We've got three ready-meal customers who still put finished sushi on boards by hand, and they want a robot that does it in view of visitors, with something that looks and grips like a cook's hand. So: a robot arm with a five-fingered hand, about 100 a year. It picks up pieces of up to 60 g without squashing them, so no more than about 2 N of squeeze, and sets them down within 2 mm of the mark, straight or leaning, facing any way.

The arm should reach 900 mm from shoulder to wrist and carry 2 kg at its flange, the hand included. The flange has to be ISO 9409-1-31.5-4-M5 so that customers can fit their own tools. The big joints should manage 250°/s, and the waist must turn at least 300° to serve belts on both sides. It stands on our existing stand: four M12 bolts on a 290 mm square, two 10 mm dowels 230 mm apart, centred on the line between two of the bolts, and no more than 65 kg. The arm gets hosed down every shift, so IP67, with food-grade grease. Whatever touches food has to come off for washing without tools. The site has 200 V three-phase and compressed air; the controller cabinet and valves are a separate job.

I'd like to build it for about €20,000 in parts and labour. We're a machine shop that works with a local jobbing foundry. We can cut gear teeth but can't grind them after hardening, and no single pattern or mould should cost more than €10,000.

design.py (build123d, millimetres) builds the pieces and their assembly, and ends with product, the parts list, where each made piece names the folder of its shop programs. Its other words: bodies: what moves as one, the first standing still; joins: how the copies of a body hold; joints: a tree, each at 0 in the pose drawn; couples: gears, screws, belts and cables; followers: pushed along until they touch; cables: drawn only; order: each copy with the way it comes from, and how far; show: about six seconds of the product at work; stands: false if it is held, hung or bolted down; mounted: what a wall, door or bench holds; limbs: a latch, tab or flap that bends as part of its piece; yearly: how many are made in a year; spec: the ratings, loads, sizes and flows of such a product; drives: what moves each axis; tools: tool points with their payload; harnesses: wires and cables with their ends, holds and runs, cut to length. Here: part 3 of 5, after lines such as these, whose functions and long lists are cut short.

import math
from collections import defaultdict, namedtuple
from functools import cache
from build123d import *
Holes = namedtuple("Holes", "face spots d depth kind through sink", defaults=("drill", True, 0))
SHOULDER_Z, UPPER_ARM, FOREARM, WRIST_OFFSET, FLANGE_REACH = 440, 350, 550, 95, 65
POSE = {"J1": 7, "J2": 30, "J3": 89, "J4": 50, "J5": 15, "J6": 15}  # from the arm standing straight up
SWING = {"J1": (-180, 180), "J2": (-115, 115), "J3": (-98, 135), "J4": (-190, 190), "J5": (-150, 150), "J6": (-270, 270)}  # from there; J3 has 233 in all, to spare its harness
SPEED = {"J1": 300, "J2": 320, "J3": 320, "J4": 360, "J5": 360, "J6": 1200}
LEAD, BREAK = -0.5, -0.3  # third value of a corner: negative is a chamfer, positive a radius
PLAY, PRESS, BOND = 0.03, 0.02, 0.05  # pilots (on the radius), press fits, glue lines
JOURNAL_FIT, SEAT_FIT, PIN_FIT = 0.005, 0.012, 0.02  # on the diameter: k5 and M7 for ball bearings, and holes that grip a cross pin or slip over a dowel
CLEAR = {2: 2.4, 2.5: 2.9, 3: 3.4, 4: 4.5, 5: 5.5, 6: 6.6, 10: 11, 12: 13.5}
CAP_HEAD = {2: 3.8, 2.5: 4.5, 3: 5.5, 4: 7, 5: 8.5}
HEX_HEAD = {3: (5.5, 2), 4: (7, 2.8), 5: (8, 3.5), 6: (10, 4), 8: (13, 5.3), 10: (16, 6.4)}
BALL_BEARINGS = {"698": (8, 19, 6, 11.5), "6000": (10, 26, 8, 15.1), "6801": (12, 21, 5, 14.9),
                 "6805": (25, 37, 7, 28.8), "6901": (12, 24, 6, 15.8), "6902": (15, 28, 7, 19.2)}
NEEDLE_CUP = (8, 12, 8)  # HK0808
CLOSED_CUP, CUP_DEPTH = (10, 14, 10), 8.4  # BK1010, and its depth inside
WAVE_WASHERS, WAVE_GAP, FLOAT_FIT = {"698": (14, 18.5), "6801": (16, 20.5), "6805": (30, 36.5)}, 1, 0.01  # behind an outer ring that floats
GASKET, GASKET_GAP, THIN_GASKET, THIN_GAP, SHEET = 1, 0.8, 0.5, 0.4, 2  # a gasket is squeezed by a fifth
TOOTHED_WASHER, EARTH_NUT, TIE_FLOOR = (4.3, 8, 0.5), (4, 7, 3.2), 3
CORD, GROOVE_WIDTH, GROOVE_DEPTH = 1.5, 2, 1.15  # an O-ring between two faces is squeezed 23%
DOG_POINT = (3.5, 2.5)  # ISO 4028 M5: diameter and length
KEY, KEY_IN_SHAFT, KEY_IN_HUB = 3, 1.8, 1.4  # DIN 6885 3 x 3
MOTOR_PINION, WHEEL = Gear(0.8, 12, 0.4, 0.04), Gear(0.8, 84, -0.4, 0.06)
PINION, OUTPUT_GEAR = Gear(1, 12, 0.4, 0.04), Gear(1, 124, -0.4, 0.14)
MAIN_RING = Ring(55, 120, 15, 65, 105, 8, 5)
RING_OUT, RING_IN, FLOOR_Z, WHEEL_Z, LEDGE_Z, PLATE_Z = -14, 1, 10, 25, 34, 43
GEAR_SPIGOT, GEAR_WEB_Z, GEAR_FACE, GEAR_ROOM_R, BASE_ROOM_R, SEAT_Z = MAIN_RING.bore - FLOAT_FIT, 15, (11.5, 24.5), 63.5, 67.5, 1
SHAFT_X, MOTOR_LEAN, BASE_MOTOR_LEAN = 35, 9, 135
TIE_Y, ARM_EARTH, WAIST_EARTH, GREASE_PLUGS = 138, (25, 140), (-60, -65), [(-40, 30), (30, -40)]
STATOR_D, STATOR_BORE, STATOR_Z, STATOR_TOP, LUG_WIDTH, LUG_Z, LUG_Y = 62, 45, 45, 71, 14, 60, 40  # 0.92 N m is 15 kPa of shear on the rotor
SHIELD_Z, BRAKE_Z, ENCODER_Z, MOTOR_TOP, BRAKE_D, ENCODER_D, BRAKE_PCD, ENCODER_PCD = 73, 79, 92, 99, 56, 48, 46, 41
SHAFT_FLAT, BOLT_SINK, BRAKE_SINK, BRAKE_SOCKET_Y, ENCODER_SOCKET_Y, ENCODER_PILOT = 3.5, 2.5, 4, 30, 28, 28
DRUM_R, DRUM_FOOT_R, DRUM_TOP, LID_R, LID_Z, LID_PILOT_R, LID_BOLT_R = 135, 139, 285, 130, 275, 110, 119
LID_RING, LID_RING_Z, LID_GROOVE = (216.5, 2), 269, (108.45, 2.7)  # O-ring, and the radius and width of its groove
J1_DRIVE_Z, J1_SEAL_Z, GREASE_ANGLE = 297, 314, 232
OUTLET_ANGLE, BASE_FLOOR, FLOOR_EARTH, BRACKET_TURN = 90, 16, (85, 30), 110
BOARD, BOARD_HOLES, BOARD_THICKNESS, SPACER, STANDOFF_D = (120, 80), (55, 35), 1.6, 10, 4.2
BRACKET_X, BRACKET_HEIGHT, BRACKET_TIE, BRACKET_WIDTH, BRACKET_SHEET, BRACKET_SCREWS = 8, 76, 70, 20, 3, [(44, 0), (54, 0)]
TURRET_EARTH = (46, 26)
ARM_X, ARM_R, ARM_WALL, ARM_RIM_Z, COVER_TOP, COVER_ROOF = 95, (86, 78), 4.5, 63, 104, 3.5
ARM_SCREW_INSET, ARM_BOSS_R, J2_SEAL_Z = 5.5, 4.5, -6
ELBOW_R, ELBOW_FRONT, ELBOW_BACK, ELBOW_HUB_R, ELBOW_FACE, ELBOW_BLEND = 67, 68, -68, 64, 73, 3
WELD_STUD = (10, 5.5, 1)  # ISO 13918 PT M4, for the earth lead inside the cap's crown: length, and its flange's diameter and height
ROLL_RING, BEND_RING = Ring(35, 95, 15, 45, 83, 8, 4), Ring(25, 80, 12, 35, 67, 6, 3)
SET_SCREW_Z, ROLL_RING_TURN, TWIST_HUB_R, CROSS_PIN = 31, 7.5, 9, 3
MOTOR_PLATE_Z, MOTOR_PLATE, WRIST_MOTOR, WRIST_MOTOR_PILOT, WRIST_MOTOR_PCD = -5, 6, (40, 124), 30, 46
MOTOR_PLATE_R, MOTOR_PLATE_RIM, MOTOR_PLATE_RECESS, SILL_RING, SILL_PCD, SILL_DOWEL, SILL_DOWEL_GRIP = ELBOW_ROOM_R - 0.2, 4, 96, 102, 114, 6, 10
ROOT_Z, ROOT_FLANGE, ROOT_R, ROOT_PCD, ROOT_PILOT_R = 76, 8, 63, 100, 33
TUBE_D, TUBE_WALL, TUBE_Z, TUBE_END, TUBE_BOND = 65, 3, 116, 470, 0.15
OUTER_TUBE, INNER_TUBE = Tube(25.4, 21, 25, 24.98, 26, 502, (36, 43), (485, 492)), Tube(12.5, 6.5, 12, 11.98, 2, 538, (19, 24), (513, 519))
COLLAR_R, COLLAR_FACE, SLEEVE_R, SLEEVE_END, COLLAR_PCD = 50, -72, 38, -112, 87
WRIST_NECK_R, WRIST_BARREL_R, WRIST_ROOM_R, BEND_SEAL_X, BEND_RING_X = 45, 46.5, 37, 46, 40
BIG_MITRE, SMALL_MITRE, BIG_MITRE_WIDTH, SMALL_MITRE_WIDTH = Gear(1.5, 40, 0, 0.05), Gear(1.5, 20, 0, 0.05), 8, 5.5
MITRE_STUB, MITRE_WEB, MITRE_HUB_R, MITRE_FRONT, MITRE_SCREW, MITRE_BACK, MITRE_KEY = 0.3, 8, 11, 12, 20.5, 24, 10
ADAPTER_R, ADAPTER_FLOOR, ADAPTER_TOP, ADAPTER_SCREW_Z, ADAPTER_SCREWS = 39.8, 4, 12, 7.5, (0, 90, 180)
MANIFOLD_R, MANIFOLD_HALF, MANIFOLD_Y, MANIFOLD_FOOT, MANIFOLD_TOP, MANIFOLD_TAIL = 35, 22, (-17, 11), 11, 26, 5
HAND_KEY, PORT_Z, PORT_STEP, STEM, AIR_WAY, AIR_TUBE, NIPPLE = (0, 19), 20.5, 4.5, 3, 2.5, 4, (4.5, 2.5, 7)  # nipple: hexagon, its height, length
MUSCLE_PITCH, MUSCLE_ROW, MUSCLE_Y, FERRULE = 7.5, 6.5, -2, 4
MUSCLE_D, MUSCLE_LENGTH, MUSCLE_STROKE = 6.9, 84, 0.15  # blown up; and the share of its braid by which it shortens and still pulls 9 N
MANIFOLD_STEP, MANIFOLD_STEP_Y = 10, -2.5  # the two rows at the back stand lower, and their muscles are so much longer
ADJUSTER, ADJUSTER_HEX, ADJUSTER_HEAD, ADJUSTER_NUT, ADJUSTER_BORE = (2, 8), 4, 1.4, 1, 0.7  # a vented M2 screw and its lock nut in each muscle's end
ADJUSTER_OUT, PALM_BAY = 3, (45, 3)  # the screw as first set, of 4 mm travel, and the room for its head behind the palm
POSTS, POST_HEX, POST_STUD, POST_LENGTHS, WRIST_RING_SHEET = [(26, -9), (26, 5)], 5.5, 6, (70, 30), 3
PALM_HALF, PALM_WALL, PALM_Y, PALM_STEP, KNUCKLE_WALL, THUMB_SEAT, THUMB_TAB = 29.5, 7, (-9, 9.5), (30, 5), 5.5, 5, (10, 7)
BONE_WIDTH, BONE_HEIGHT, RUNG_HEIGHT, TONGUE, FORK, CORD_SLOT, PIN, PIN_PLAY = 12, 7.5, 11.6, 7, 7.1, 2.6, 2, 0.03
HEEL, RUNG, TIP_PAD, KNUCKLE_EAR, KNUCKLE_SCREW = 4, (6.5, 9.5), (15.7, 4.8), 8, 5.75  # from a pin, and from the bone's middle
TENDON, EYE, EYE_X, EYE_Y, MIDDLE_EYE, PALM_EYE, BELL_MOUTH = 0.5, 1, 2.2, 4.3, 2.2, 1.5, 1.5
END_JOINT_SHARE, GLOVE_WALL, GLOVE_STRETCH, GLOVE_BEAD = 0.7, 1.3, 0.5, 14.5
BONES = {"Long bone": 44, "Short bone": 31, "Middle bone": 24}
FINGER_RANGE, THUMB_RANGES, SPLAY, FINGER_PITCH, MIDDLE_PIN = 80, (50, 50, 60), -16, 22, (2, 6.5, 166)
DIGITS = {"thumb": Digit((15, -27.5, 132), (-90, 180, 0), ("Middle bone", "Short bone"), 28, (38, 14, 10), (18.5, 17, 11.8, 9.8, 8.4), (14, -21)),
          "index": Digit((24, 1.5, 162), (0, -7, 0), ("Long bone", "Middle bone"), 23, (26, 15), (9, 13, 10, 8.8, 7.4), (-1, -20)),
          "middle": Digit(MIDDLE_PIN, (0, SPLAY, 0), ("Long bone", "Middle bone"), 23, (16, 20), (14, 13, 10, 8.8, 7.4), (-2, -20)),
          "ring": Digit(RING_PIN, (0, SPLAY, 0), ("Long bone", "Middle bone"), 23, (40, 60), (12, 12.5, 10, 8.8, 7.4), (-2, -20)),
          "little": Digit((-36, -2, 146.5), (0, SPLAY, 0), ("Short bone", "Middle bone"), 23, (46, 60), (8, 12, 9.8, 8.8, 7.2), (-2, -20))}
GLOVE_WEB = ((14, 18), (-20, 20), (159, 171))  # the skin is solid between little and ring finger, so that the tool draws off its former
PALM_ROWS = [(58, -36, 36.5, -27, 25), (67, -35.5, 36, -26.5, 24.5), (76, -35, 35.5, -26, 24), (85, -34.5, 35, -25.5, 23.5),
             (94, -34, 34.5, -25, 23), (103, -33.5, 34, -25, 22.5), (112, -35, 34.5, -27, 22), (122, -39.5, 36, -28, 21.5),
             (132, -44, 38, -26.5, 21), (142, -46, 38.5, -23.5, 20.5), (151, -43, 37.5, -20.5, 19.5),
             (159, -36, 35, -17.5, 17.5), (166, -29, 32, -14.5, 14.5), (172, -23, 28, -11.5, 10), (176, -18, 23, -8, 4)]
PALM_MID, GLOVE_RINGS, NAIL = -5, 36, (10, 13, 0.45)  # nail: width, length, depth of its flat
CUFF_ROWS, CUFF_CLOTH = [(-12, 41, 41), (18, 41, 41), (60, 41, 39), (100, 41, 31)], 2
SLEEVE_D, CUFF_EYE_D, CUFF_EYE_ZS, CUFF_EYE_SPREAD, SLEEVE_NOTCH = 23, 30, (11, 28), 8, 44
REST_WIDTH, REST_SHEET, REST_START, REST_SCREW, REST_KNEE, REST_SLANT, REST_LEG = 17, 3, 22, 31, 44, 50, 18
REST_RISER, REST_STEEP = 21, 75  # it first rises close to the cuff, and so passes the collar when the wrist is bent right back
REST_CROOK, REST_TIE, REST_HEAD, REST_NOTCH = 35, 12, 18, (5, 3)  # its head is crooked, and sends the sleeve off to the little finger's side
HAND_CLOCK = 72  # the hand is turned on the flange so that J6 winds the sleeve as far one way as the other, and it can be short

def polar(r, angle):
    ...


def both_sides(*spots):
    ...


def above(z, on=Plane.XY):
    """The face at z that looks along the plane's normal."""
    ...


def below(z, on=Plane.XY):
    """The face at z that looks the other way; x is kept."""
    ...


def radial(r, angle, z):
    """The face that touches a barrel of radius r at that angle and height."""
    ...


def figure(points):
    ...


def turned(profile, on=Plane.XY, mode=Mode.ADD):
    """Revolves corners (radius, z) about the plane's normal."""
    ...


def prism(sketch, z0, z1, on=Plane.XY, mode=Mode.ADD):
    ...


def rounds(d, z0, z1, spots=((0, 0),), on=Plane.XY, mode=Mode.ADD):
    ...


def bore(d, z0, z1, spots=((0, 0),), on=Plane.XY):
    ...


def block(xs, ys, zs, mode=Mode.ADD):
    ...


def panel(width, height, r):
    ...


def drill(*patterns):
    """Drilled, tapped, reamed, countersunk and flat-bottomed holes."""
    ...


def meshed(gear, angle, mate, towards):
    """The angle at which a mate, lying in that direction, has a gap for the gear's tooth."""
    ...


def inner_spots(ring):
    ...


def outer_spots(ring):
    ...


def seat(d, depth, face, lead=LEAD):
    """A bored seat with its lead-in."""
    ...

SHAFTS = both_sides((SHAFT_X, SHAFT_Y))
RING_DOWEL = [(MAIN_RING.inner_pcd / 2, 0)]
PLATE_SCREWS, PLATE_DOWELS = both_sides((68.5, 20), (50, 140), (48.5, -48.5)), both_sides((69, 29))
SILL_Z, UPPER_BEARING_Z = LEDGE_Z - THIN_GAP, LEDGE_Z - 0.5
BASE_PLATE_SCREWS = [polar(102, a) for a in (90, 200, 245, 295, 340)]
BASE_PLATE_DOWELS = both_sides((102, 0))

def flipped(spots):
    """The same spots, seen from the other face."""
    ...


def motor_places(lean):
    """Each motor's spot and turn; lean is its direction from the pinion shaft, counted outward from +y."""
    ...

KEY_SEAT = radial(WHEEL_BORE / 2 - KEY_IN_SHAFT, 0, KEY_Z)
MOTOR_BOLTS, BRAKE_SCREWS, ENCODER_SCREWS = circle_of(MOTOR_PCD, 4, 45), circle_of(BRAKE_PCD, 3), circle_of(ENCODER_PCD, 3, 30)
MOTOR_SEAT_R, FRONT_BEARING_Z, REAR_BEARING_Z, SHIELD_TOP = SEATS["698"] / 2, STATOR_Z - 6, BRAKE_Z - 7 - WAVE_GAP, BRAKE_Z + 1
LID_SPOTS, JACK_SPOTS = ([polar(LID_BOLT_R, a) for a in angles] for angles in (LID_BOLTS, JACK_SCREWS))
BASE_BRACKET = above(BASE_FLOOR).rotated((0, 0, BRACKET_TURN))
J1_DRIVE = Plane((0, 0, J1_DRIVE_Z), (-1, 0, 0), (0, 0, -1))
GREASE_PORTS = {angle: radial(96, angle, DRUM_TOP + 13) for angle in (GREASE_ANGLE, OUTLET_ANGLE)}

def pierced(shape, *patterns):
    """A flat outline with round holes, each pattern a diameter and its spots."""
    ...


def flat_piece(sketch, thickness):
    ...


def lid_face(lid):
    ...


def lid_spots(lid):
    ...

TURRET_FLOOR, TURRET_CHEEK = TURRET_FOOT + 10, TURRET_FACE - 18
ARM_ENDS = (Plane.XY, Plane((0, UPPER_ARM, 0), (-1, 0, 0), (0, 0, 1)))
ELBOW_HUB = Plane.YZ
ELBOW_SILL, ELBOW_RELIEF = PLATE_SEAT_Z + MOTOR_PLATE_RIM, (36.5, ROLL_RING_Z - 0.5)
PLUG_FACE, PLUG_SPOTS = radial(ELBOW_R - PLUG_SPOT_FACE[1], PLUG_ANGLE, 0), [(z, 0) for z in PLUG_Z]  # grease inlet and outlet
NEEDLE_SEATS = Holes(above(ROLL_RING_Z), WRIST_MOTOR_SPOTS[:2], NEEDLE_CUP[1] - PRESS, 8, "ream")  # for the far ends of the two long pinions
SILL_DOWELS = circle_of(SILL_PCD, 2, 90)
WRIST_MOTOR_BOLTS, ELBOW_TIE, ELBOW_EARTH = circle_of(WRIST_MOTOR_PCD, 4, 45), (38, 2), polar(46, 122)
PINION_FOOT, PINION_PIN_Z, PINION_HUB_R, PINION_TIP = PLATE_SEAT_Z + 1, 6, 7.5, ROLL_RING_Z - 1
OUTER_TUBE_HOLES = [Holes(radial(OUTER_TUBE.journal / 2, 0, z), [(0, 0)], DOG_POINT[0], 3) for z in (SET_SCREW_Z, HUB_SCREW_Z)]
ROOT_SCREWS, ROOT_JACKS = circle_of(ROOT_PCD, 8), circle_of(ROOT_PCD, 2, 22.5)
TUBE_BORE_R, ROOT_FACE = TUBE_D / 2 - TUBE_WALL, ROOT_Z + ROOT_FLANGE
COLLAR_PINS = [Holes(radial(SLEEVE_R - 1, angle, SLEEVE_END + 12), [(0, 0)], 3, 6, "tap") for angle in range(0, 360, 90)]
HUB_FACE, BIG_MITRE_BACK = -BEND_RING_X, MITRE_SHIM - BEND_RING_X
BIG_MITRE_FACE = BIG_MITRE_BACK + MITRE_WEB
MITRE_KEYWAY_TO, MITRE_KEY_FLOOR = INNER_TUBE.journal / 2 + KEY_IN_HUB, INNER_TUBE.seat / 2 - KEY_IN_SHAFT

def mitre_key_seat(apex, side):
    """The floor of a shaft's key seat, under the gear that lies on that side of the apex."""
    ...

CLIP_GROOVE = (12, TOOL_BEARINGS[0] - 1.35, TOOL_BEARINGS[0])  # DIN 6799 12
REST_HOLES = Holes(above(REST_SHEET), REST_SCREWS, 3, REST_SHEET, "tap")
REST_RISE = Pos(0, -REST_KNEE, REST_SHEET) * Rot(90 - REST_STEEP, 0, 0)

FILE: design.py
REST_SLOPE = REST_RISE * Pos(0, 0, REST_RISER) * Rot(REST_STEEP - REST_SLANT, 0, 0)  # z runs up the leg, y out of its inner face
REST_NECK = REST_SLOPE * Pos(0, 0, REST_LEG) * Rot(0, -REST_CROOK, 0)
SLEEVE_AT = Pos(0, 0, -REST_SHEET) * REST_NECK * Pos(0, SLEEVE_D / 2, REST_TIE)


def rest_head():
    width, depth = REST_NOTCH
    with BuildSketch() as sketch:
        Circle(REST_WIDTH / 2)
        with Locations((0, REST_HEAD / 2)):
            Rectangle(REST_WIDTH, REST_HEAD)
        with Locations(*both_sides((REST_WIDTH / 2, REST_TIE))):
            Rectangle(2 * depth, width, mode=Mode.SUBTRACT)
    return sketch.sketch


def make_sleeve_rest():  # lies under the adapter, clear of the barbs; the air sleeve is tied to its neck, which takes all pull off the tubes
    t, inner, outer = REST_SHEET, [], []
    for at, bend in ((REST_RISE, REST_STEEP), (REST_SLOPE, REST_SLANT - REST_STEEP), (REST_SLOPE * Pos(0, 0, REST_LEG), 0)):
        inner.append(tuple(at.position)[1:])
        outer.append(tuple((at * Pos(0, -t, -t * math.tan(math.radians(bend / 2)))).position)[1:])
    with BuildPart() as part:
        prism(figure([(-REST_START, 0), (-REST_START, t), (*inner[0], t), (*inner[1], 2 * t), inner[2], outer[2], (*outer[1], t), (*outer[0], 2 * t)]),
              -REST_WIDTH / 2, REST_WIDTH / 2, Plane.YZ)
        prism(rest_head(), 0, t, Plane(REST_NECK * Plane.XZ.location))
        drill(REST_HOLES)
    return part.part


# The muscles stand in four staggered rows, counted from the palm; columns are half a pitch apart.
MUSCLE_SPOTS = {(row, column): (column * MUSCLE_PITCH / 2, MUSCLE_Y + (row - 1.5) * MUSCLE_ROW) for row in range(4) for column in range(row % 2 - 5, 6, 2)}
PORTS = {key: (x, PORT_Z - key[0] * PORT_STEP) for key, (x, _) in MUSCLE_SPOTS.items()}
PORT_FACE, POST_SPOTS, POST_SINK = Plane.XZ.offset(-MANIFOLD_Y[0]), both_sides(*POSTS), 3.3


def row_drop(row):
    return MANIFOLD_STEP * (row > 1)


def air_ways(row):
    """Thread and passage from each muscle down, and from its nipple across, until the two meet."""
    keys, top = [key for key in PORTS if key[0] == row], MANIFOLD_TOP - row_drop(row)
    stems, ports = ([spots[key] for key in keys] for spots in (MUSCLE_SPOTS, PORTS))
    return [Holes(above(top), stems, 3, STEM + 0.5, "tap", False), Holes(above(top), stems, AIR_WAY, top - ports[0][1] + 0.9, "drill", False),
            Holes(PORT_FACE, ports, AIR_WAY - 0.2, stems[0][1] - MANIFOLD_Y[0] + 0.1, "drill", False)]


STEM_HOLES = [air_ways(row)[k] for k in (0, 1) for row in range(4)]
PORT_HOLES = [Holes(PORT_FACE, list(PORTS.values()), 3, STEM + 0.5, "tap", False), *(air_ways(row)[2] for row in range(4))]

TOE_HOLES = [Holes(below(ADAPTER_FLOOR), flipped(POST_SPOTS), CLEAR[3], MANIFOLD_FOOT - ADAPTER_FLOOR),
             Holes(below(ADAPTER_FLOOR), flipped(POST_SPOTS), 6, POST_SINK, "flat", False),
             Holes(below(ADAPTER_FLOOR), flipped([HAND_KEY]), 4.05, MANIFOLD_FOOT - ADAPTER_FLOOR, "ream")]
MANIFOLD_THREADS = [Holes(radial(MANIFOLD_R, angle, ADAPTER_SCREW_Z), [(0, 0)], 3, 6.5, "tap", False) for angle in ADAPTER_SCREWS]


def manifold_block():
    return Pos(0, sum(MANIFOLD_Y) / 2) * panel(2 * MANIFOLD_HALF, MANIFOLD_Y[1] - MANIFOLD_Y[0], 1)


def manifold_foot():
    """Three toes, which centre in the adapter."""
    (front, back), toe = MANIFOLD_Y, MANIFOLD_R + 1
    half = [(toe, front), (toe, back), (MANIFOLD_TAIL, back, 4.5), (MANIFOLD_TAIL, toe)]
    with BuildSketch() as sketch:
        add(figure(half + [(-x, *rest) for x, *rest in reversed(half)]))
        Circle(MANIFOLD_R - PLAY, mode=Mode.INTERSECT)
    return sketch.sketch


def make_air_manifold():  # leads each of the 22 air tubes to its muscle
    with BuildPart() as part:
        prism(manifold_foot(), ADAPTER_FLOOR, MANIFOLD_FOOT)
        prism(manifold_block(), MANIFOLD_FOOT, MANIFOLD_TOP)
        block((-MANIFOLD_R, MANIFOLD_R), (MANIFOLD_STEP_Y, MANIFOLD_R), (MANIFOLD_TOP - MANIFOLD_STEP, MANIFOLD_TOP), Mode.SUBTRACT)
        drill(*STEM_HOLES, *PORT_HOLES, *TOE_HOLES, *MANIFOLD_THREADS)
    return part.part


FINGERS = [name for name in DIGITS if name != "thumb"]
KNUCKLES = {name: Pos(digit.pin) * Rot(*digit.turn) for name, digit in DIGITS.items()}
BENDS = {name: (*digit.bends, END_JOINT_SHARE * digit.bends[1])[:3] for name, digit in DIGITS.items()}


def bone_places(name):
    """Where a digit's three bones lie in the hand, each with its origin on its own pin."""
    at, places = KNUCKLES[name], []
    for bone, bend in zip((None, *DIGITS[name].bones), BENDS[name]):
        places.append(at := at * Pos(0, 0, BONES.get(bone, 0)) * Rot(bend, 0, 0))
    return places


def eyes(face, depth, lanes=(EYE_X, -EYE_X), d=EYE, bell=0.0):
    """A joint's own tendons pass at the back and on the palm's side, those for the joints beyond it in the middle, just over the pin."""
    return [Holes(face, [(x, side * EYE_Y) for x in lanes for side in (1, -1)], d, depth, sink=bell and d + bell),
            Holes(face, [(0, (PIN + TENDON) / 2)], MIDDLE_EYE, depth, sink=bell and MIDDLE_EYE + bell)]


def behind(z, at=Location()):
    """The face at z of a bone that looks toward the wrist; y is kept."""
    return Plane(at * Pos(0, 0, z) * Rot(0, 180, 0))


WRIST_RING_Z = MANIFOLD_FOOT + POST_LENGTHS[0]
PALM_Z = WRIST_RING_Z + WRIST_RING_SHEET + POST_LENGTHS[1]
SEAT_Y = DIGITS["thumb"].pin[1] + RUNG[1]
LANES = {name: math.copysign(EYE_X, (at.inverse() * Pos(0, 0, PALM_Z)).position.X) for name, at in KNUCKLES.items()}  # the side nearer the muscles
KNUCKLE_SEATS = {name: Plane(at * Pos(0, 0, -RUNG[1])) for name, at in KNUCKLES.items()}
KNUCKLE_SPOTS = both_sides((KNUCKLE_SCREW, 0))
PALM_HOLES = [Holes(below(PALM_Z), flipped(MUSCLE_SPOTS.values()), PALM_EYE, PALM_WALL), Holes(below(PALM_Z), flipped(POST_SPOTS), 3, POST_STUD + 0.3, "tap", False),
              Holes(KNUCKLE_SEATS["thumb"], KNUCKLE_SPOTS, 2, THUMB_SEAT, "tap"),
              *eyes(behind(-RUNG[1] - THUMB_SEAT, KNUCKLES["thumb"]), THUMB_SEAT, [-LANES["thumb"]], PALM_EYE, BELL_MOUTH)]
for name in FINGERS:
    outer, middle = (holes._replace(through=False) for holes in eyes(KNUCKLE_SEATS[name], KNUCKLE_WALL + 2, [LANES[name]], PALM_EYE))
    PALM_HOLES += [outer._replace(spots=[(x, y) for x, y in outer.spots if DIGITS[name].pin[1] + y < PALM_Y[1]]), middle,
                   Holes(KNUCKLE_SEATS[name], KNUCKLE_SPOTS, 2, KNUCKLE_WALL + 1.5, "tap", False)]


def knuckle_corners(back, *corners):
    """Corners in the palm's plane, so far behind the pins; each is a finger, the distance from its middle, and a radius."""
    return [((p := (KNUCKLES[name] * Pos(x, 0, -back)).position).X, p.Z, r) for name, x, r in corners]


def palm_outline():
    ear, step = KNUCKLE_EAR + 0.5, KNUCKLE_EAR + 3.5
    front = knuckle_corners(RUNG[1], ("index", ear, 1), ("index", -step, 3.1), ("middle", ear, 1), ("ring", -ear, 1), ("little", step, 3.1), ("little", -ear, 1))
    first, last = knuckle_corners(RUNG[1] + KNUCKLE_WALL + 2.5, ("index", ear, 4), ("little", -ear, 4))
    return figure([(PALM_HALF, PALM_Z, 1), first, *front, last, (-PALM_HALF, PALM_Z + PALM_WALL - 2, 6), (-PALM_HALF, PALM_Z, 1)])


def palm_window():
    front = knuckle_corners(RUNG[1] + KNUCKLE_WALL, ("index", 4.5, 2.6), ("index", -16, 2), ("middle", 4, 2.6), ("ring", -4, 2.6), ("little", 16, 2), ("little", -3, 2.6))
    return figure([(MANIFOLD_HALF, PALM_Z + PALM_WALL, 2.6), *front, (-MANIFOLD_HALF, PALM_Z + PALM_WALL, 2.6)])


def palm_heel():
    """What stands out on the palm's side: the rear wall and the thumb's seat."""
    (x, _, z), (half, ahead), wall = DIGITS["thumb"].pin, THUMB_TAB, PALM_Z + PALM_WALL
    return figure([(PALM_HALF + 3, PALM_Z - 1), (x + half, z + ahead, 2), (x - half, z + ahead, 2), (x - half, wall, 2.6), (-PALM_HALF - 5, wall), (-PALM_HALF - 5, PALM_Z - 1)])


def palm_steps():
    """Both edges of the back are lower, where the glove curves down."""
    return [Pos(side * (PALM_STEP[0] + 15), PALM_Z) * panel(30, 120, 4) for side in (1, -1)]


def palm_bay():
    width, depth = PALM_BAY
    return Pos(0, PALM_Z + depth - 6) * panel(width, 12, 3.1)


def make_palm_frame():  # the tendons fan out across its window
    with BuildPart() as part:
        prism(palm_heel(), -PALM_Y[0], -SEAT_Y, Plane.XZ)
        prism(palm_outline(), -PALM_Y[0], -SEAT_Y, Plane.XZ, Mode.INTERSECT)
        prism(palm_outline(), -PALM_Y[1], -PALM_Y[0], Plane.XZ)
        prism(palm_window(), -PALM_Y[1], -SEAT_Y - THUMB_SEAT, Plane.XZ, Mode.SUBTRACT)
        prism(palm_bay(), -PALM_Y[1], -SEAT_Y, Plane.XZ, Mode.SUBTRACT)
        for edge in palm_steps():
            prism(edge, -PALM_Y[1], -PALM_STEP[1], Plane.XZ, Mode.SUBTRACT)
        drill(*PALM_HOLES)
    return part.part


# A bone is a ladder: two rails, which are its fork, and two rungs with the tendons' eyes. Seen from the side, x runs along it and y to the palm.
BONE_SIDE, NOSE = radial(0, 0, 0), BONE_HEIGHT / 2


def rail_side(start, end):
    """A fork's square heel meets the rails of the bone before it when the finger is straight."""
    return figure([(start, -NOSE), (end, -NOSE), (end, NOSE), (start, NOSE, HEEL + 0.3) if start == -HEEL else (start, NOSE)])


def bone_side(start, rungs, pin=None):
    """Rails, rungs, and either a tongue, over whose round nose the extensor runs, or a fingertip's pad."""
    end = TIP_PAD[0] if pin is None else pin
    with BuildSketch() as sketch:
        add(rail_side(start, end))
        with Locations(*[(z, 0) for z in rungs]):
            Rectangle(RUNG[1] - RUNG[0], RUNG_HEIGHT, align=(Align.MIN, Align.CENTER))
        with Locations((end, 0)):
            Circle(TIP_PAD[1] if pin is None else NOSE)
    return sketch.sketch


def bone_layers(name):
    """The side views from the middle outward, each with its width."""
    if name == "Knuckle bone":
        return [(bone_side(-RUNG[1], [-RUNG[1]], 0), TONGUE), (rail_side(-RUNG[1], -HEEL), BONE_WIDTH), (rail_side(-RUNG[1], -RUNG[0]), 2 * KNUCKLE_EAR)]
    if name == "Tip bone":
        return [(bone_side(-HEEL, [RUNG[0]]), TONGUE), (rail_side(-HEEL, RUNG[1]), BONE_WIDTH)]
    return [(bone_side(-HEEL, [RUNG[0], BONES[name] - RUNG[1]], BONES[name]), TONGUE), (rail_side(-HEEL, BONES[name] - HEEL), BONE_WIDTH)]


def bone_slots(name):
    """Seen from the back: the fork, the window between the rungs, and the tendons' slot in the tongue."""
    pin = BONES.get(name, 0)
    fork, window, slot = (FORK, -2 * HEEL, RUNG[0]), (FORK, RUNG[1], pin - RUNG[1]), (CORD_SLOT, pin - RUNG[0], pin + 2 * NOSE)
    corner = 0 if name == "Knuckle bone" else 1.26
    return [Pos(0, (z0 + z1) / 2) * panel(width, z1 - z0, corner) for width, z0, z1 in {"Knuckle bone": [slot], "Tip bone": [fork]}.get(name, [fork, window, slot])]


def bone_holes(name):
    """The pin is tight in the fork and runs in the tongue."""
    pin, rung = BONES.get(name, 0), RUNG[1] - RUNG[0]
    fork = [Holes(radial(BONE_WIDTH / 2, 0, 0), [(0, 0)], PIN - PIN_FIT / 2, BONE_WIDTH, "ream"), *eyes(behind(RUNG[0]), rung)]
    tongue = [Holes(radial(TONGUE / 2, 0, pin), [(0, 0)], PIN + PIN_PLAY, TONGUE, "ream"), eyes(above(pin - RUNG[0]), rung)[0],
              eyes(above(pin - RUNG[0] + CORD_SLOT / 2), rung + CORD_SLOT / 2)[1]]
    screws = [Holes(above(-HEEL), KNUCKLE_SPOTS, 4.2, RUNG[0] - HEEL, "flat", False), Holes(above(-RUNG[0]), KNUCKLE_SPOTS, CLEAR[2], rung)]
    return {"Knuckle bone": screws + tongue, "Tip bone": fork[:2]}.get(name, fork + tongue)


def make_bone(name):
    with BuildPart() as part:
        for side, width in bone_layers(name):
            prism(side, -width / 2, width / 2, BONE_SIDE)
        for slot in bone_slots(name):
            prism(slot, -RUNG_HEIGHT, RUNG_HEIGHT, Plane.XZ, Mode.SUBTRACT)
        drill(*bone_holes(name))
    return part.part


GLOVE = Rot(0, SPLAY, 0)  # the glove's own z runs along the fingers


def palm_section(z, x0, x1, y0, y1):
    """The back and the palm, each half a full oval."""
    oval = [[math.copysign(abs(round(v, 9)) ** 0.75, v) for v in polar(1, angle)] for angle in (0, 20, 45, 70, 90, 110, 135, 160, 180)]
    with BuildSketch(Plane.XY.offset(z)) as sketch:
        with BuildLine():
            for high in (y1 - PALM_MID, y0 - PALM_MID):
                add(Edge.make_spline([Vector((x0 + x1 + (x1 - x0) * c) / 2, PALM_MID + s * high) for c, s in oval],
                                     [Vector(0, way * high / 2.1) for way in (1, -1)], parameters=list(range(len(oval))), scale=False))
        make_face()
    return sketch.sketch


def palm_rows(wall):
    """The rows, so far inside the skin."""
    rows = []
    for before, (z, *sides), after in zip([PALM_ROWS[0], *PALM_ROWS], PALM_ROWS, [*PALM_ROWS[1:], PALM_ROWS[-1]]):
        slopes = [(b - a) / (after[0] - before[0]) for a, b in zip(before[1:], after[1:])]
        rows.append((z - wall * (z in (before[0], after[0])), *(side - math.copysign(wall * math.hypot(1, slope), side) for side, slope in zip(sides, slopes))))
    return rows


def digit_sections(name, wall):
    """Circles at even steps from inside the palm to the fingertip: full at each joint, and a little waisted between."""
    digit, places = DIGITS[name], [KNUCKLES[name].inverse() * at for at in bone_places(name)]
    root, *joints, end = digit.radii
    rings = [(Pos(0, *digit.root), root)]
    for at, bone, near, far in zip(places, digit.bones, joints, joints[1:]):
        rings += [(at, near), (at * Pos(0, 0, BONES[bone] / 2), (near + 2 * far) / 3 - 0.3)]
    rings += [(places[2], joints[2]), *((places[2] * Pos(0, 0, digit.tip - end + rise), r) for r, rise in (polar(end, angle) for angle in (5, 30, 55, 80)))]
    side = Edge.make_spline([Vector(r, at.position.Y, at.position.Z) for at, r in rings])  # its x is the radius
    rows, sections = [side.position_at(k / GLOVE_RINGS) for k in range(GLOVE_RINGS + 1)], []
    for k, (r, y, z) in enumerate(rows):
        _, dy, dz = rows[min(k + 4, GLOVE_RINGS)] - rows[max(k - 4, 0)]
        slope = side.tangent_at(k / GLOVE_RINGS).X
        on = Plane((0, y, z), (1, 0, 0), (0, dy, dz)).offset(wall * slope)
        arcs = [Edge.make_circle(r - wall * math.sqrt(1 - slope ** 2), start_angle=angle, end_angle=angle + 120) for angle in (-90, 30, 150)]
        sections.append(GLOVE.inverse() * KNUCKLES[name] * on.location * Face(Wire(arcs)))
    return sections


@cache
def glove_body(wall=0.0):
    with BuildPart() as part:
        loft([GLOVE.inverse() * palm_section(*row) for row in palm_rows(wall)])
        for name in DIGITS:
            loft(digit_sections(name, wall))
    return part.part


@cache
def glove_outside():
    with BuildPart() as part:
        add(glove_body())
        for name, digit in DIGITS.items():
            end = digit.radii[-1]
            nail = Plane((0, end - NAIL[2], digit.tip - end), (1, 0, 0), (0, 1, 0.2))
            prism(panel(*NAIL[:2], 4), 0, 3, Plane(GLOVE.inverse() * bone_places(name)[2] * nail.location), Mode.SUBTRACT)
    return part.part


def glove_room():
    """A bead inside each digit centres the skin on the first bone's far rung"""
    with BuildPart() as part:
        add(glove_body(GLOVE_WALL))
        for name, digit in DIGITS.items():
            (z0, z1), r = (BONES[digit.bones[0]] - z for z in RUNG[::-1]), digit.radii[2] + 2
            turned([(GLOVE_BEAD / 2, z0, 0.6), (r, z0), (r, z1), (GLOVE_BEAD / 2, z1, 0.6)], Plane(GLOVE.inverse() * bone_places(name)[0]), Mode.SUBTRACT)
        block(*GLOVE_WEB, Mode.SUBTRACT)
    return part.part


def make_glove():
    """One closed skin from the wrist to the fingertips, moulded in the pinch between two halves and three slides, and peeled off its former."""
    with BuildPart() as part:
        add(glove_outside())
        add(glove_room(), mode=Mode.SUBTRACT)
    return part.part


def wrist_ring_outline():
    xs, ys = zip(*MUSCLE_SPOTS.values())
    with BuildSketch() as sketch:
        add(palm_section(0, *next(row for z, *row in palm_rows(GLOVE_WALL - GLOVE_STRETCH) if z > WRIST_RING_Z)))
        add(Pos(0, MUSCLE_Y) * panel(*(max(vs) - min(vs) + MUSCLE_PITCH for vs in (xs, ys)), MUSCLE_PITCH / 2), mode=Mode.SUBTRACT)
    return pierced(sketch.sketch, (CLEAR[3], POST_SPOTS))


def make_wrist_ring():  # braces the posts, and the glove is stretched over it
    return flat_piece(wrist_ring_outline(), WRIST_RING_SHEET)


CUFF_EYE = [Holes(radial(CUFF_ROWS[1][1], -90, z), [(0, side * CUFF_EYE_SPREAD)], CUFF_EYE_D, 6 * CUFF_CLOTH) for z in CUFF_EYE_ZS for side in (0, 1, -1)]


def cuff_body(inset=0.0):
    with BuildPart() as part:
        for z, a, b in CUFF_ROWS:
            with BuildSketch(Plane.XY.offset(z)):
                Ellipse(a - inset, b - inset)
        loft(ruled=True)
    return part.part


def make_cuff():
    with BuildPart() as part:
        add(cuff_body())
        add(cuff_body(CUFF_CLOTH), mode=Mode.SUBTRACT)
        drill(*CUFF_EYE)
    return part.part


def muscle_nose(length):
    """Where the braid ends when the muscle has shortened."""
    return FERRULE + (length - 2 * FERRULE) * (1 - MUSCLE_STROKE)


def make_muscle(length):  # bladder in a woven sleeve, with a threaded stem at its fixed end
    r, nose = MUSCLE_D / 2, muscle_nose(length)
    with BuildPart() as part:
        turned([(0.6, -STEM), (1.5, -STEM), (1.5, 0), (2.5, 0), (2.5, FERRULE), (r, FERRULE + 4), (r, nose - 4),
                (2.5, nose), (2.05, nose), (2.05, FERRULE + 2), (0.6, FERRULE)])
    return part.part


def make_muscle_end(length):  # the end that carries the tendon's screw
    with BuildPart() as part:
        rounds(4, muscle_nose(length) - 12, length)
        bore(ADJUSTER[0], length - ADJUSTER[1] - 1, length)
    return part.part


def make_tendon_screw():  # the tendon runs through it, and is knotted behind its tip
    d, length = ADJUSTER
    with BuildPart() as part:
        rounds(d, -length, 0)
        hexagon(ADJUSTER_HEX, 0, ADJUSTER_HEAD)
        bore(ADJUSTER_BORE, -length, ADJUSTER_HEAD)
    return part.part


def make_nipple():
    across, height, length = NIPPLE
    with BuildPart() as part:
        turned([(0, -STEM), (1.5, -STEM), (1.5, height), (1.3, height), (1.3, length - 2), (1.7, length - 2), (1.2, length), (0, length)])
        hexagon(across, 0, height)
        bore(1.3, -STEM, length)
    return part.part


# ================================================================ Standard and bought parts
def make_cap_screw(d, length):
    with BuildPart() as part:
        rounds(d, -length, 0)
        rounds(CAP_HEAD[d], 0, d)
        with BuildSketch(Plane.XY.offset(d)):
            RegularPolygon(0.4 * d, 6, major_radius=False)
        extrude(amount=-0.55 * d, mode=Mode.SUBTRACT)
    return part.part


def hexagon(across, z0, z1):
    with BuildSketch() as sketch:
        RegularPolygon(across / 2, 6, major_radius=False)
    prism(sketch.sketch, z0, z1)


def make_hex_bolt(d, length):
    with BuildPart() as part:
        rounds(d, -length, 0)
        hexagon(HEX_HEAD[d][0], 0, HEX_HEAD[d][1])
    return part.part


def make_nut(d, across, height):
    with BuildPart() as part:
        hexagon(across, 0, height)
        bore(d, 0, height)
    return part.part


def make_set_screw(d, length):
    with BuildPart() as part:
        rounds(d, -length, 0)
        with BuildSketch():
            RegularPolygon(d / 4, 6, major_radius=False)
        extrude(amount=-d / 2, mode=Mode.SUBTRACT)
    return part.part


def make_dog_screw(d, length):
    with BuildPart() as part:
        add(make_set_screw(d, length - DOG_POINT[1]))
        rounds(DOG_POINT[0] - 0.05, -length, -d)
    return part.part


def make_dowel(d, length):
    with BuildPart() as part:
        turned([(0, 0), (d / 2, 0, -0.2), (d / 2, length, -0.2), (0, length)])
    return part.part


def make_sleeve(hole, outside, height):
    with BuildPart() as part:
        rounds(outside, 0, height)
        bore(hole, 0, height)
    return part.part


def make_closed_cup():
    hole, outside, width = CLOSED_CUP
    with BuildPart() as part:
        turned([(0, 0), (outside / 2, 0, LEAD), (outside / 2, width, BREAK), (0, width)])
        seat(hole + PLAY, CUP_DEPTH, above(width), BREAK)
    return part.part


def make_weld_stud():
    length, flange, height = WELD_STUD
    with BuildPart() as part:
        rounds(4, 0, length)
        rounds(flange, -height, 0)
    return part.part


def make_standoff():
    with BuildPart() as part:
        rounds(STANDOFF_D, 0, SPACER)
        bore(3, SPACER - 6.5, SPACER)
    return part.part


def make_post(length):
    with BuildPart() as part:
        hexagon(POST_HEX, 0, length)
        rounds(3, -POST_STUD, 0)
        bore(3, length - POST_STUD - 2, length)
    return part.part


def make_shaft_seal(hole, outside, width):
    """Its lip is drawn 0.4 into the shaft, and its rubber back 0.1 into the bore."""
    a, b = hole / 2, outside / 2 + 0.1
    with BuildPart() as part:
        turned([(a + 0.5, 0), (b, 0, BREAK), (b, width, BREAK), (a + 0.5, width), (a - 0.4, 0.65 * width), (a - 0.4, 0.35 * width)])
    return part.part


def make_bearing_ring(size, outer):
    hole, outside, width, shoulder = BALL_BEARINGS[size]
    edge, r = (outside / 2, shoulder / 2 + 0.25) if outer else (hole / 2, shoulder / 2)
    with BuildPart() as part:
        turned([(edge, 0), (r, 0), (r, width / 2 - 1 + 0.2 * outer), (shoulder / 2 + 1 + 0.05 * outer, width / 2), (r, width / 2 + 1 - 0.2 * outer), (r, width), (edge, width)])
    return part.part


def make_roller_ring(ring, outer):
    """One ring of a crossed roller bearing with mounting holes; the counterbores open at z = 0."""
    r, middle = ring.outer_pcd / 2 - ring.screw - 1.6 + (0.05 if outer else 0), ring.width / 2
    edge = (ring.outside if outer else ring.bore) / 2
    with BuildPart() as part:
        turned([(edge, 0, LEAD), (r, 0), (r, middle - 2), (r + 2, middle), (r, middle + 2), (r, ring.width), (edge, ring.width, LEAD)])
        bore(CLEAR[ring.screw], 0, ring.width, outer_spots(ring) if outer else inner_spots(ring))
        if outer:
            bore(CAP_HEAD[ring.screw] + 1, 0, ring.screw + 0.4, outer_spots(ring))
        elif ring == MAIN_RING:
            bore(5.2, 0, ring.width, RING_DOWEL)
    return part.part


def make_v_ring(hole, outside, height):
    """Its bore is 2% under its seat, and its lip is drawn 0.6 into the face that it runs on."""
    a, b = 0.98 * hole / 2, outside / 2
    with BuildPart() as part:
        turned([(a, 0), (b - 1, 0), (b - 1, height / 2), (a + 4, height / 2 + 0.5), (b, height - 1), (b, height + 0.6), (b - 1, height + 0.6), (a, height - 2.5)])
    return part.part


def make_o_ring(hole, cord):
    with BuildPart() as part:
        Torus((hole + cord) / 2, cord / 2)
    return part.part


def make_e_clip():
    with BuildPart() as part:
        rounds(23, 0, 1.3)
        bore(CLIP_GROOVE[0], 0, 1.3)
        block((0, 12), (-5.1, 5.1), (0, 1.3), Mode.SUBTRACT)
    return part.part


def make_sunk_screw(d, length):
    with BuildPart() as part:
        turned([(0, -length), (d / 2, -length), (d / 2, -0.62 * d), (1.12 * d, 0), (0, 0)])
        with BuildSketch():
            RegularPolygon(0.31 * d, 6, major_radius=False)
        extrude(amount=-d / 2, mode=Mode.SUBTRACT)
    return part.part


def make_tie_mount():  # its screw is sunk under the tie's slot
    with BuildPart() as part:
        prism(panel(15, 12, 2), 0, 7)
        turned([(0, 0), (CLEAR[4] / 2, 0), (CLEAR[4] / 2, TIE_FLOOR - 2.23), (4.6, TIE_FLOOR + 0.12), (4.6, 7), (0, 7)], mode=Mode.SUBTRACT)
        block((-8, 8), (-2.5, 2.5), (TIE_FLOOR, TIE_FLOOR + 2), Mode.SUBTRACT)
    return part.part


def make_bulkhead(d, flange, length, hole):
    """A socket or air fitting that a nut holds in the connector plate, whose outer face is at z = 0."""
    with BuildPart() as part:
        rounds(d, -12, length)
        hexagon(flange, 0, 4)
        bore(hole, -12 if hole < 10 else 8, length)
    return part.part


# ================================================================ Where each copy sits, what it belongs to, and when it goes in
PLACES, BODIES = defaultdict(list), defaultdict(list, base=[])
JOINS, JOINTS, COUPLES, DRIVES, TENDONS, ORDER = [], [], [], [], [], []
MOTORS, TIES, EARTHS = {}, {}, {}
UP, DOWN, OVER = (0, 0, 1), (0, 0, -1), Rot(180, 0, 0)

TURRET = Rot(0, 0, POSE["J1"]) * Pos(0, 0, SHOULDER_Z)
SHOULDER = TURRET * Rot(POSE["J2"], 0, 0)
ARM = SHOULDER * Plane.YZ.offset(ARM_X).location
ELBOW = SHOULDER * Pos(0, 0, UPPER_ARM) * Rot(POSE["J3"], 0, 0)
ROLL = ELBOW * Rot(0, 0, POSE["J4"])
WRIST = ROLL * Pos(0, 0, FOREARM)
BEND = WRIST * Rot(POSE["J5"], 0, 0) * Pos(-WRIST_OFFSET, 0, 0)
TOOL = BEND * Rot(0, 0, POSE["J6"])
HAND = TOOL * Pos(0, 0, FLANGE_REACH) * Rot(0, 0, -HAND_CLOCK)
DRIVE_AT = {"J1": J1_DRIVE.location, "J2": ARM, "J3": ARM * ARM_ENDS[1].location}


def point(at, *p):
    return [round(v, 4) for v in (at * Pos(*p)).position]


def way(at, v):
    return [round(c, 6) for c in (at * Pos(*v)).position - at.position]


def lift(z):
    return Pos(0, 0, z)


def spin(angle):
    return Rot(0, 0, angle)


def place(name, body, at):
    PLACES[name].append(at)
    BODIES[body].append(copy := f"{name}-{len(PLACES[name])}")
    return copy


def step(order, copies, at, come=UP, travel=150):
    order.append({"put": copies, "from": way(at, come), "travel": travel})


def fit(order, name, body, at, come=UP, travel=150, **joins):
    """Places one copy in a step of its own; press=, glue= and the like name what it is joined to."""
    step(order, [copy := place(name, body, at)], at, come, travel)
    JOINS.extend([copy, other, kind] for kind, other in joins.items())
    return copy


def fit_all(order, name, body, at, spots, travel=60, **joins):
    step(order, copies := [place(name, body, at * Pos(*spot)) for spot in spots], at, UP, travel)
    JOINS.extend([copy, other, kind] for copy in copies for kind, other in joins.items())
    return copies


def fit_round(order, name, body, at, *moves):
    """Places a copy that has to be led in by several moves, given from its place outward."""
    order.append({"put": [copy := place(name, body, at)], "path": list(moves)})
    return copy


def fit_group(order, name, steps, at, come=UP, travel=200):
    order.append({"group": name, "steps": steps})
    step(order, ["@" + name], at, come, travel)


def fit_bearing(order, name, at, fixed, turning, come=UP):
    step(order, rings := [place(f"{name} outer", fixed, at), place(f"{name} inner", turning, at)], at, come)
    return rings


def fit_gasket(order, name, body, face, thickness=GASKET, gap=GASKET_GAP):
    fit(order, f"{name} gasket", body, face * lift((gap - thickness) / 2), travel=40)


def fit_thin_gasket(order, name, body, face):
    fit(order, f"{name} gasket", body, face * lift((THIN_GAP - THIN_GASKET) / 2))


def fit_keyed(order, body, at, shaft):
    """A small mitre gear with its key and set screw."""
    fit_round(order, "Mitre key", body, at * mitre_key_seat(0, -1).location, way(at, (KEY, 0, 0)), way(at, (0, 0, 150)))
    gear = fit(order, "Small mitre gear", body, at, glue=shaft)
    fit(order, "Set screw M4x4", body, at * radial(MITRE_KEY_FLOOR + KEY + 4, 0, -MITRE_SCREW).location, travel=110)
    return gear


def fit_earth(order, name, body, at):
    """A screw that holds nothing but an earth lead's ring, on a toothed washer and bare metal."""
    fit(order, "Toothed washer", body, at, travel=300)
    EARTHS[name] = (fit(order, "Cap screw M4x6", body, at := at * lift(TOOTHED_WASHER[2]), travel=300), at)


def pressed(rings, housing, shaft):
    """Without a housing, the outer ring floats."""
    JOINS.extend([ring, other, "press"] for ring, other in zip(rings, (housing, shaft)) if other)


def hinge(name, on, moves, at, axis=UP, **more):
    JOINTS.append({"name": name, "type": "hinge", "on": on, "moves": moves, "at": point(at, 0, 0, 0), "axis": way(at, axis), **more})


def couple(follows, drive, ratio, between=None):
    """Two gears in mesh, or, without them, a tendon."""
    COUPLES.append({"follows": follows, "drive": drive, "ratio": ratio, **({"between": between} if between else {"cable": True})})


for axis, on, moves, at, about in (("J1", "base", "turret", lift(J1_DRIVE_Z + 7), UP), ("J2", "turret", "upper arm", ARM * lift(-7), UP),
                                   ("J3", "upper arm", "elbow", DRIVE_AT["J3"] * lift(-7), UP), ("J4", "elbow", "forearm", ROLL * lift(ELBOW_FRONT - 7), UP),
                                   ("J5", "forearm", "wrist", WRIST * Pos(-BEND_SEAL_X, 0, 0), (1, 0, 0)), ("J6", "wrist", "hand", TOOL * lift(38), UP)):
    hinge(axis, on, moves, at, about, range=[end - POSE[axis] for end in SWING[axis]])


def fit_roller_bearing(order, name, ring, at, housing, link, turn, screw):
    step(order, [place(f"{name} outer", housing, at), place(f"{name} inner", link, at * spin(turn))], at, DOWN)
    fit_all(order, screw, housing, at * lift(ring.screw + 0.4) * OVER, outer_spots(ring))


def fit_motor(order, name, housing, at, shaft_at):
    """Builds one main motor on the bench and bolts it to its gear plate."""
    steps, spindle = [], []
    case = fit(steps, "Motor case", housing, at)
    stator = fit(steps, "Stator", housing, at, glue=case)
    fit(steps, "Motor seal", housing, at * lift(LEDGE_Z + 1.5), DOWN, press=case)
    shaft = fit(spindle, "Motor shaft", name, shaft_at)
    fit(spindle, "Seal sleeve", name, shaft_at, glue=shaft)
    front = fit_bearing(spindle, "Bearing 698", at * lift(FRONT_BEARING_Z), housing, name)
    rotor = fit(spindle, "Rotor", name, shaft_at, glue=shaft)
    rear = fit_bearing(spindle, "Bearing 698", at * lift(REAR_BEARING_Z), housing, name)
    fit_group(steps, f"{name} spindle", spindle, at)
    fit(steps, "Wave washer 698", housing, at * lift(BRAKE_Z - 1 - WAVE_GAP))
    fit(steps, "Motor shield", housing, at)
    pressed(front, case, shaft)
    pressed(rear, None, shaft)
    units = []
    for unit, screw, z, spots in (("Brake", "M3x16", ENCODER_Z - BRAKE_SINK, BRAKE_SCREWS), ("Encoder", "M2.5x6", ENCODER_Z + 2, ENCODER_SCREWS)):
        step(steps, pair := [place(unit, housing, at), place(f"{unit} disc", name, shaft_at)], at)
        JOINS.append([pair[1], shaft, "glue"])
        fit_all(steps, f"Cap screw {screw}", housing, at * lift(z), spots)
        units.append(pair[0])
    fit(order, "Flange O-ring", housing, at * lift(PLATE_Z - GROOVE_DEPTH / 2))
    fit_group(order, name, steps, at)
    fit_all(order, "Cap screw M4x40", housing, at * lift(BRAKE_Z - BOLT_SINK), MOTOR_BOLTS)
    hinge(name, housing, name, at * lift(LUG_Z))
    MOTORS[name] = (at, stator, *units)
    return shaft, [stator, rotor]

def fit_main_drive(order, axis, case, housing, link, link_copy, turn, sense):
    """Gears, plate and both motors of one main axis. turn: the link's angle in the drive's frame; sense: which way it goes with the joint."""
    at, in_base = DRIVE_AT[axis], axis == "J1"
    lean, screws, dowels = (BASE_MOTOR_LEAN, BASE_PLATE_SCREWS, BASE_PLATE_DOWELS) if in_base else (MOTOR_LEAN, PLATE_SCREWS, PLATE_DOWELS)
    fit_all(order, "Dowel 5x32", link, at * spin(turn) * lift(RING_OUT - 8), RING_DOWEL, 120, press=link_copy)
    fit_all(order, "Closed needle bearing", housing, at * lift(SEAT_Z), SHAFTS, 150, press=case)
    gear = fit(order, "Output gear", link, at * spin(turn))
    fit_all(order, "Cap screw M5x40", link, at * spin(turn) * lift(GEAR_WEB_Z), inner_spots(MAIN_RING), 120)
    fit(order, "Cable guide", link, at, press=gear)
    trains = []
    for side, (x, y) in zip("AB", SHAFTS):
        name, steps = f"{axis} shaft {side}", []
        angle = meshed(OUTPUT_GEAR, turn, PINION, math.degrees(math.atan2(y, x)))
        here = at * Pos(x, y) * spin(angle)
        shaft = fit(steps, "Pinion shaft", name, here)
        fit(steps, "Key", name, here * KEY_SEAT.location)
        wheel = fit(steps, "Wheel", name, here, press=shaft)
        upper = fit_bearing(steps, "Bearing 6000", here * lift(UPPER_BEARING_Z), housing, name)
        fit_group(order, name, steps, at)
        hinge(name, housing, name, here * lift(WHEEL_Z))
        couple(name, axis, -sense * OUTPUT_GEAR.teeth / PINION.teeth, [shaft, gear])
        trains.append((side, x, y, angle, shaft, wheel, upper))
    fit_all(order, "Dowel 4x12", housing, at * lift(SILL_Z - 6), dowels, press=case)
    fit_thin_gasket(order, "Base plate" if in_base else "Arm plate", housing, at * lift(SILL_Z))
    plate = fit(order, "Base gear plate" if in_base else "Arm gear plate", housing, at)
    fit_all(order, "Cap screw M4x16", housing, at * lift(PLATE_Z), screws)
    fit(order, "Guide seal", housing, at * lift(LEDGE_Z + 1), press=plate)
    if not in_base:
        fit_all(order, "Set screw M6x8", housing, at * lift(PLATE_Z), GREASE_PLUGS)
        TIES[axis] = fit(order, "Tie mount", housing, at * Pos(0, TIE_Y, PLATE_Z))
        fit(order, "Sunk screw M4x8", housing, at * Pos(0, TIE_Y, PLATE_Z + TIE_FLOOR))
    if axis != "J3":
        fit_earth(order, "waist" if in_base else "arm", housing, at * Pos(*(WAIST_EARTH if in_base else ARM_EARTH), PLATE_Z))
    motors = []
    for (side, x, y, angle, shaft, wheel, upper), ((u, v), square) in zip(trains, motor_places(lean)):
        pressed(upper, None, shaft)
        phase = meshed(WHEEL, angle, MOTOR_PINION, math.degrees(math.atan2(v - y, u - x)))
        pinion, motor = fit_motor(order, f"{axis} motor {side}", housing, at * Pos(u, v) * spin(square), at * Pos(u, v) * spin(phase))
        couple(f"{axis} motor {side}", f"{axis} shaft {side}", -WHEEL.teeth / MOTOR_PINION.teeth, [pinion, wheel])
        motors.append(motor)
    # Two motors of 0.92 N m through 72:1 at 95%; the amplifiers limit the peak to what the teeth bear.
    # Their two brakes hold 217 N m, twice what the stretched arm and its payload ask of the shoulder.
    DRIVES.append({"joint": axis, "by": motors[0], "rated": 126, "peak": 250, "speed": SPEED[axis], "brake": True})


def fit_lid(order, name, body, at, lid, thickness=GASKET, gap=GASKET_GAP, sunk=0):
    face = at * lid_face(lid).location * lift(-sunk)
    fit_gasket(order, name, body, face, thickness, gap)
    fit(order, f"{name} cover", body, face * lift(gap), travel=40)
    fit_all(order, "Hex bolt M4x8", body, face * lift(gap + SHEET), lid_spots(lid), 20)


# ---------------------------------------------------------------- Base, turret, upper arm
base, waist = fit(ORDER, "Base", "base", Location()), []
TIES["J1"] = fit(ORDER, "Cable bracket", "base", BASE_BRACKET.location, travel=300)
fit_all(ORDER, "Cap screw M4x10", "base", BASE_BRACKET.location * lift(BRACKET_SHEET), BRACKET_SCREWS, 300)
fit_earth(ORDER, "floor", "base", Pos(*FLOOR_EARTH, BASE_FLOOR))
top_ring = fit(waist, "Top ring", "base", Location())
fit_roller_bearing(waist, "Main bearing", MAIN_RING, DRIVE_AT["J1"] * lift(RING_OUT), "base", "turret", -POSE["J1"], "Cap screw M5x18")
fit(waist, "Large seal", "base", lift(J1_SEAL_Z), press=top_ring)
turret = fit(waist, "Turret", "turret", TURRET * spin(180))
TURRET_BRACKET = TURRET * spin(180) * Pos(2, 0, TURRET_FLOOR)
TIES["turret"] = fit(waist, "Cable bracket", "turret", TURRET_BRACKET, travel=200)
fit_all(waist, "Cap screw M4x10", "turret", TURRET_BRACKET * lift(BRACKET_SHEET), BRACKET_SCREWS, 200)
fit_earth(waist, "turret", "turret", TURRET * spin(180) * Pos(*TURRET_EARTH, TURRET_FLOOR))
fit_main_drive(waist, "J1", top_ring, "base", "turret", turret, -POSE["J1"], -1)
for port in GREASE_PORTS.values():
    fit(waist, "Hex bolt M8x10", "base", port.offset(-4).location)
fit(waist, "Base O-ring", "base", lift(LID_RING_Z), DOWN, 200)
fit_group(ORDER, "waist", waist, Location(), travel=250)
for x, y in LID_SPOTS:
    fit_round(ORDER, "Hex bolt M10x25", "base", Pos(x, y, DRUM_TOP), [0, 0, 30], [x, y, 0])
fit_all(ORDER, "Hex bolt M5x8", "base", lift(DRUM_TOP), JACK_SPOTS)

arm_steps = []
upper_arm = fit(arm_steps, "Upper arm", "upper arm", ARM)
fit_roller_bearing(arm_steps, "Main bearing", MAIN_RING, ARM * lift(RING_OUT), "upper arm", "turret", 90 - POSE["J2"], "Cap screw M5x18")
fit_roller_bearing(arm_steps, "Main bearing", MAIN_RING, DRIVE_AT["J3"] * lift(RING_OUT), "upper arm", "elbow", 180 + POSE["J3"], "Cap screw M5x18")
fit(arm_steps, "Large seal", "upper arm", ARM * lift(J2_SEAL_Z) * OVER, press=upper_arm)
fit_group(ORDER, "upper arm", arm_steps, ARM)
fit_main_drive(ORDER, "J2", upper_arm, "upper arm", "turret", turret, 90 - POSE["J2"], -1)

# ---------------------------------------------------------------- Elbow and forearm
elbow_steps = []
elbow = fit(elbow_steps, "Elbow", "elbow", ELBOW)
fit(elbow_steps, "Middle seal", "elbow", ELBOW * ELBOW_HUB.offset(ELBOW_FACE).location, press=elbow)
fit_all(elbow_steps, "Needle bearing", "elbow", ELBOW * lift(ELBOW_RELIEF[1] - NEEDLE_CUP[2]), NEEDLE_SEATS.spots, press=elbow)
fit_all(elbow_steps, "Dowel 6x20", "elbow", ELBOW * lift(ELBOW_SILL + SILL_DOWEL_GRIP) * OVER, SILL_DOWELS, 120, press=elbow)
fit_roller_bearing(elbow_steps, "Roll bearing", ROLL_RING, ELBOW * spin(ROLL_RING_TURN) * lift(ELBOW_FRONT) * OVER, "elbow", "forearm",
                   ROLL_RING_TURN - POSE["J4"], "Cap screw M4x18")
roll_hub = fit(elbow_steps, "Roll hub", "forearm", ROLL)
wrist_gears = {"J4": fit(elbow_steps, "Roll gear", "forearm", ROLL, DOWN, 200)}
fit_all(elbow_steps, "Cap screw M4x35", "forearm", ROLL * lift(ROOT_Z + 3), inner_spots(ROLL_RING))
fit(elbow_steps, "Middle seal", "forearm", ROLL * lift(ROOT_Z) * OVER, DOWN, press=roll_hub)
fit_group(ORDER, "elbow", elbow_steps, ARM, DOWN)
fit_main_drive(ORDER, "J3", upper_arm, "upper arm", "elbow", elbow, 180 + POSE["J3"], 1)

forearm_steps = []
root = fit(forearm_steps, "Forearm root", "forearm", ROLL)
tube = fit(forearm_steps, "Forearm tube", "forearm", ROLL, glue=root)
collar = fit(forearm_steps, "Forearm collar", "forearm", WRIST, glue=tube)
for holes in COLLAR_PINS:
    fit(forearm_steps, "Set screw M3x4", "forearm", WRIST * holes.face.offset(TUBE_D / 2 + 5 - SLEEVE_R).location)
fit(forearm_steps, "Forearm O-ring", "forearm", ROLL * lift(ROOT_Z + GROOVE_DEPTH / 2), DOWN)
fit_group(ORDER, "forearm", forearm_steps, ROLL)
for name, spots in (("Hex bolt M5x14", ROOT_SCREWS), ("Hex bolt M5x6", ROOT_JACKS)):
    for x, y in spots:
        fit_round(ORDER, name, "forearm", ROLL * Pos(x, y, ROOT_FACE), way(ROLL, (0, 0, 250)), way(ROLL, (2 * x, 2 * y, 0)))

# The mitre gears. Each frame has its z pointing from the gear to its cone's apex.
ACROSS = Rot(0, 90, 0)
BODY = BEND * Rot(0, -90, 0) * spin(180)
OUTER_ANGLE = 180 / BIG_MITRE.teeth - POSE["J5"]
IDLER_ANGLE = (POSE["J6"] + 180 / SMALL_MITRE.teeth) % (360 / SMALL_MITRE.teeth)  # its inner set screw points out through the wrist housing's neck
INNER_ANGLE = 180 / SMALL_MITRE.teeth - POSE["J5"] + IDLER_ANGLE
GEAR_ANGLE = {"J4": 0, "J5": OUTER_ANGLE, "J6": INNER_ANGLE}
OUTER, INNER = ROLL * spin(OUTER_ANGLE), ROLL * spin(INNER_ANGLE)
IDLER = BODY * spin(IDLER_ANGLE)


def dog_screw_on(holes):
    """The screw's shoulder bears on the tube."""
    return holes.face.offset(8 - DOG_POINT[1] - PLAY / 2).location


# Each tube gets its rear bearing and spur gear on the bench and goes in from behind; its mitre gear goes on in the open, ahead of the collar.
outer_steps, inner_steps = [], []
outer_tube = fit(outer_steps, "Outer drive tube", "outer tube", OUTER)
pressed(fit_bearing(outer_steps, "Bearing 6805", ROLL * lift(OUTER_TUBE.rear[0]), "forearm", "outer tube", DOWN), None, outer_tube)
wrist_gears["J5"] = fit(outer_steps, "Bend gear", "outer tube", OUTER, DOWN, glue=outer_tube)
fit(outer_steps, "Dog screw M5x8", "outer tube", OUTER * dog_screw_on(OUTER_TUBE_HOLES[0]))
fit(ORDER, "Wave washer 6805", "forearm", ROLL * lift(OUTER_TUBE.rear[1]), DOWN)
fit_group(ORDER, "outer tube", outer_steps, ROLL, DOWN, FOREARM + 100)
pressed(fit_bearing(ORDER, "Bearing 6805", ROLL * lift(OUTER_TUBE.front[0]), "forearm", "outer tube"), collar, outer_tube)
fit(ORDER, "Mitre hub", "outer tube", OUTER * lift(FOREARM), glue=outer_tube)
fit(ORDER, "Dog screw M5x8", "outer tube", OUTER * dog_screw_on(OUTER_TUBE_HOLES[1]), travel=50)
fit(ORDER, "Mitre shim", "outer tube", OUTER * lift(FOREARM + HUB_FACE))
big_driver = fit(ORDER, "Big mitre gear", "outer tube", OUTER * lift(FOREARM))
fit_all(ORDER, "Cap screw M3x16", "outer tube", OUTER * lift(FOREARM + BIG_MITRE_FACE), inner_spots(BEND_RING))
inner_tube = fit(inner_steps, "Inner drive tube", "inner tube", INNER)
pressed(fit_bearing(inner_steps, "Bearing 6801", ROLL * lift(INNER_TUBE.rear[0]), "outer tube", "inner tube", DOWN), None, inner_tube)
wrist_gears["J6"] = fit(inner_steps, "Twist gear", "inner tube", INNER, DOWN)
fit(inner_steps, "Dowel 3x18", "inner tube", INNER * radial(-TWIST_HUB_R, 0, PINION_PIN_Z).location, travel=110, press=wrist_gears["J6"])
fit(ORDER, "Wave washer 6801", "outer tube", ROLL * lift(INNER_TUBE.rear[1]), DOWN)
fit_group(ORDER, "inner tube", inner_steps, ROLL, DOWN, FOREARM + 100)
pressed(fit_bearing(ORDER, "Bearing 6901", ROLL * lift(INNER_TUBE.front[0]), "outer tube", "inner tube"), big_driver, inner_tube)
fit(ORDER, "Mitre spacer", "inner tube", INNER * lift(INNER_TUBE.front[1]))
small_driver = fit_keyed(ORDER, "inner tube", INNER * lift(FOREARM), inner_tube)
fit_all(ORDER, "Hex bolt M6x8", "elbow", ELBOW * PLUG_FACE.location, PLUG_SPOTS, 30)

pack = []
fit(pack, "Motor plate", "elbow", ELBOW)
TIES["elbow"] = fit(pack, "Tie mount", "elbow", ELBOW * Pos(*ELBOW_TIE, MOTOR_PLATE_Z) * OVER * spin(90))
fit(pack, "Sunk screw M4x8", "elbow", ELBOW * Pos(*ELBOW_TIE, MOTOR_PLATE_Z - TIE_FLOOR) * OVER)
fit_earth(pack, "elbow", "elbow", ELBOW * Pos(*ELBOW_EARTH, MOTOR_PLATE_Z) * OVER)
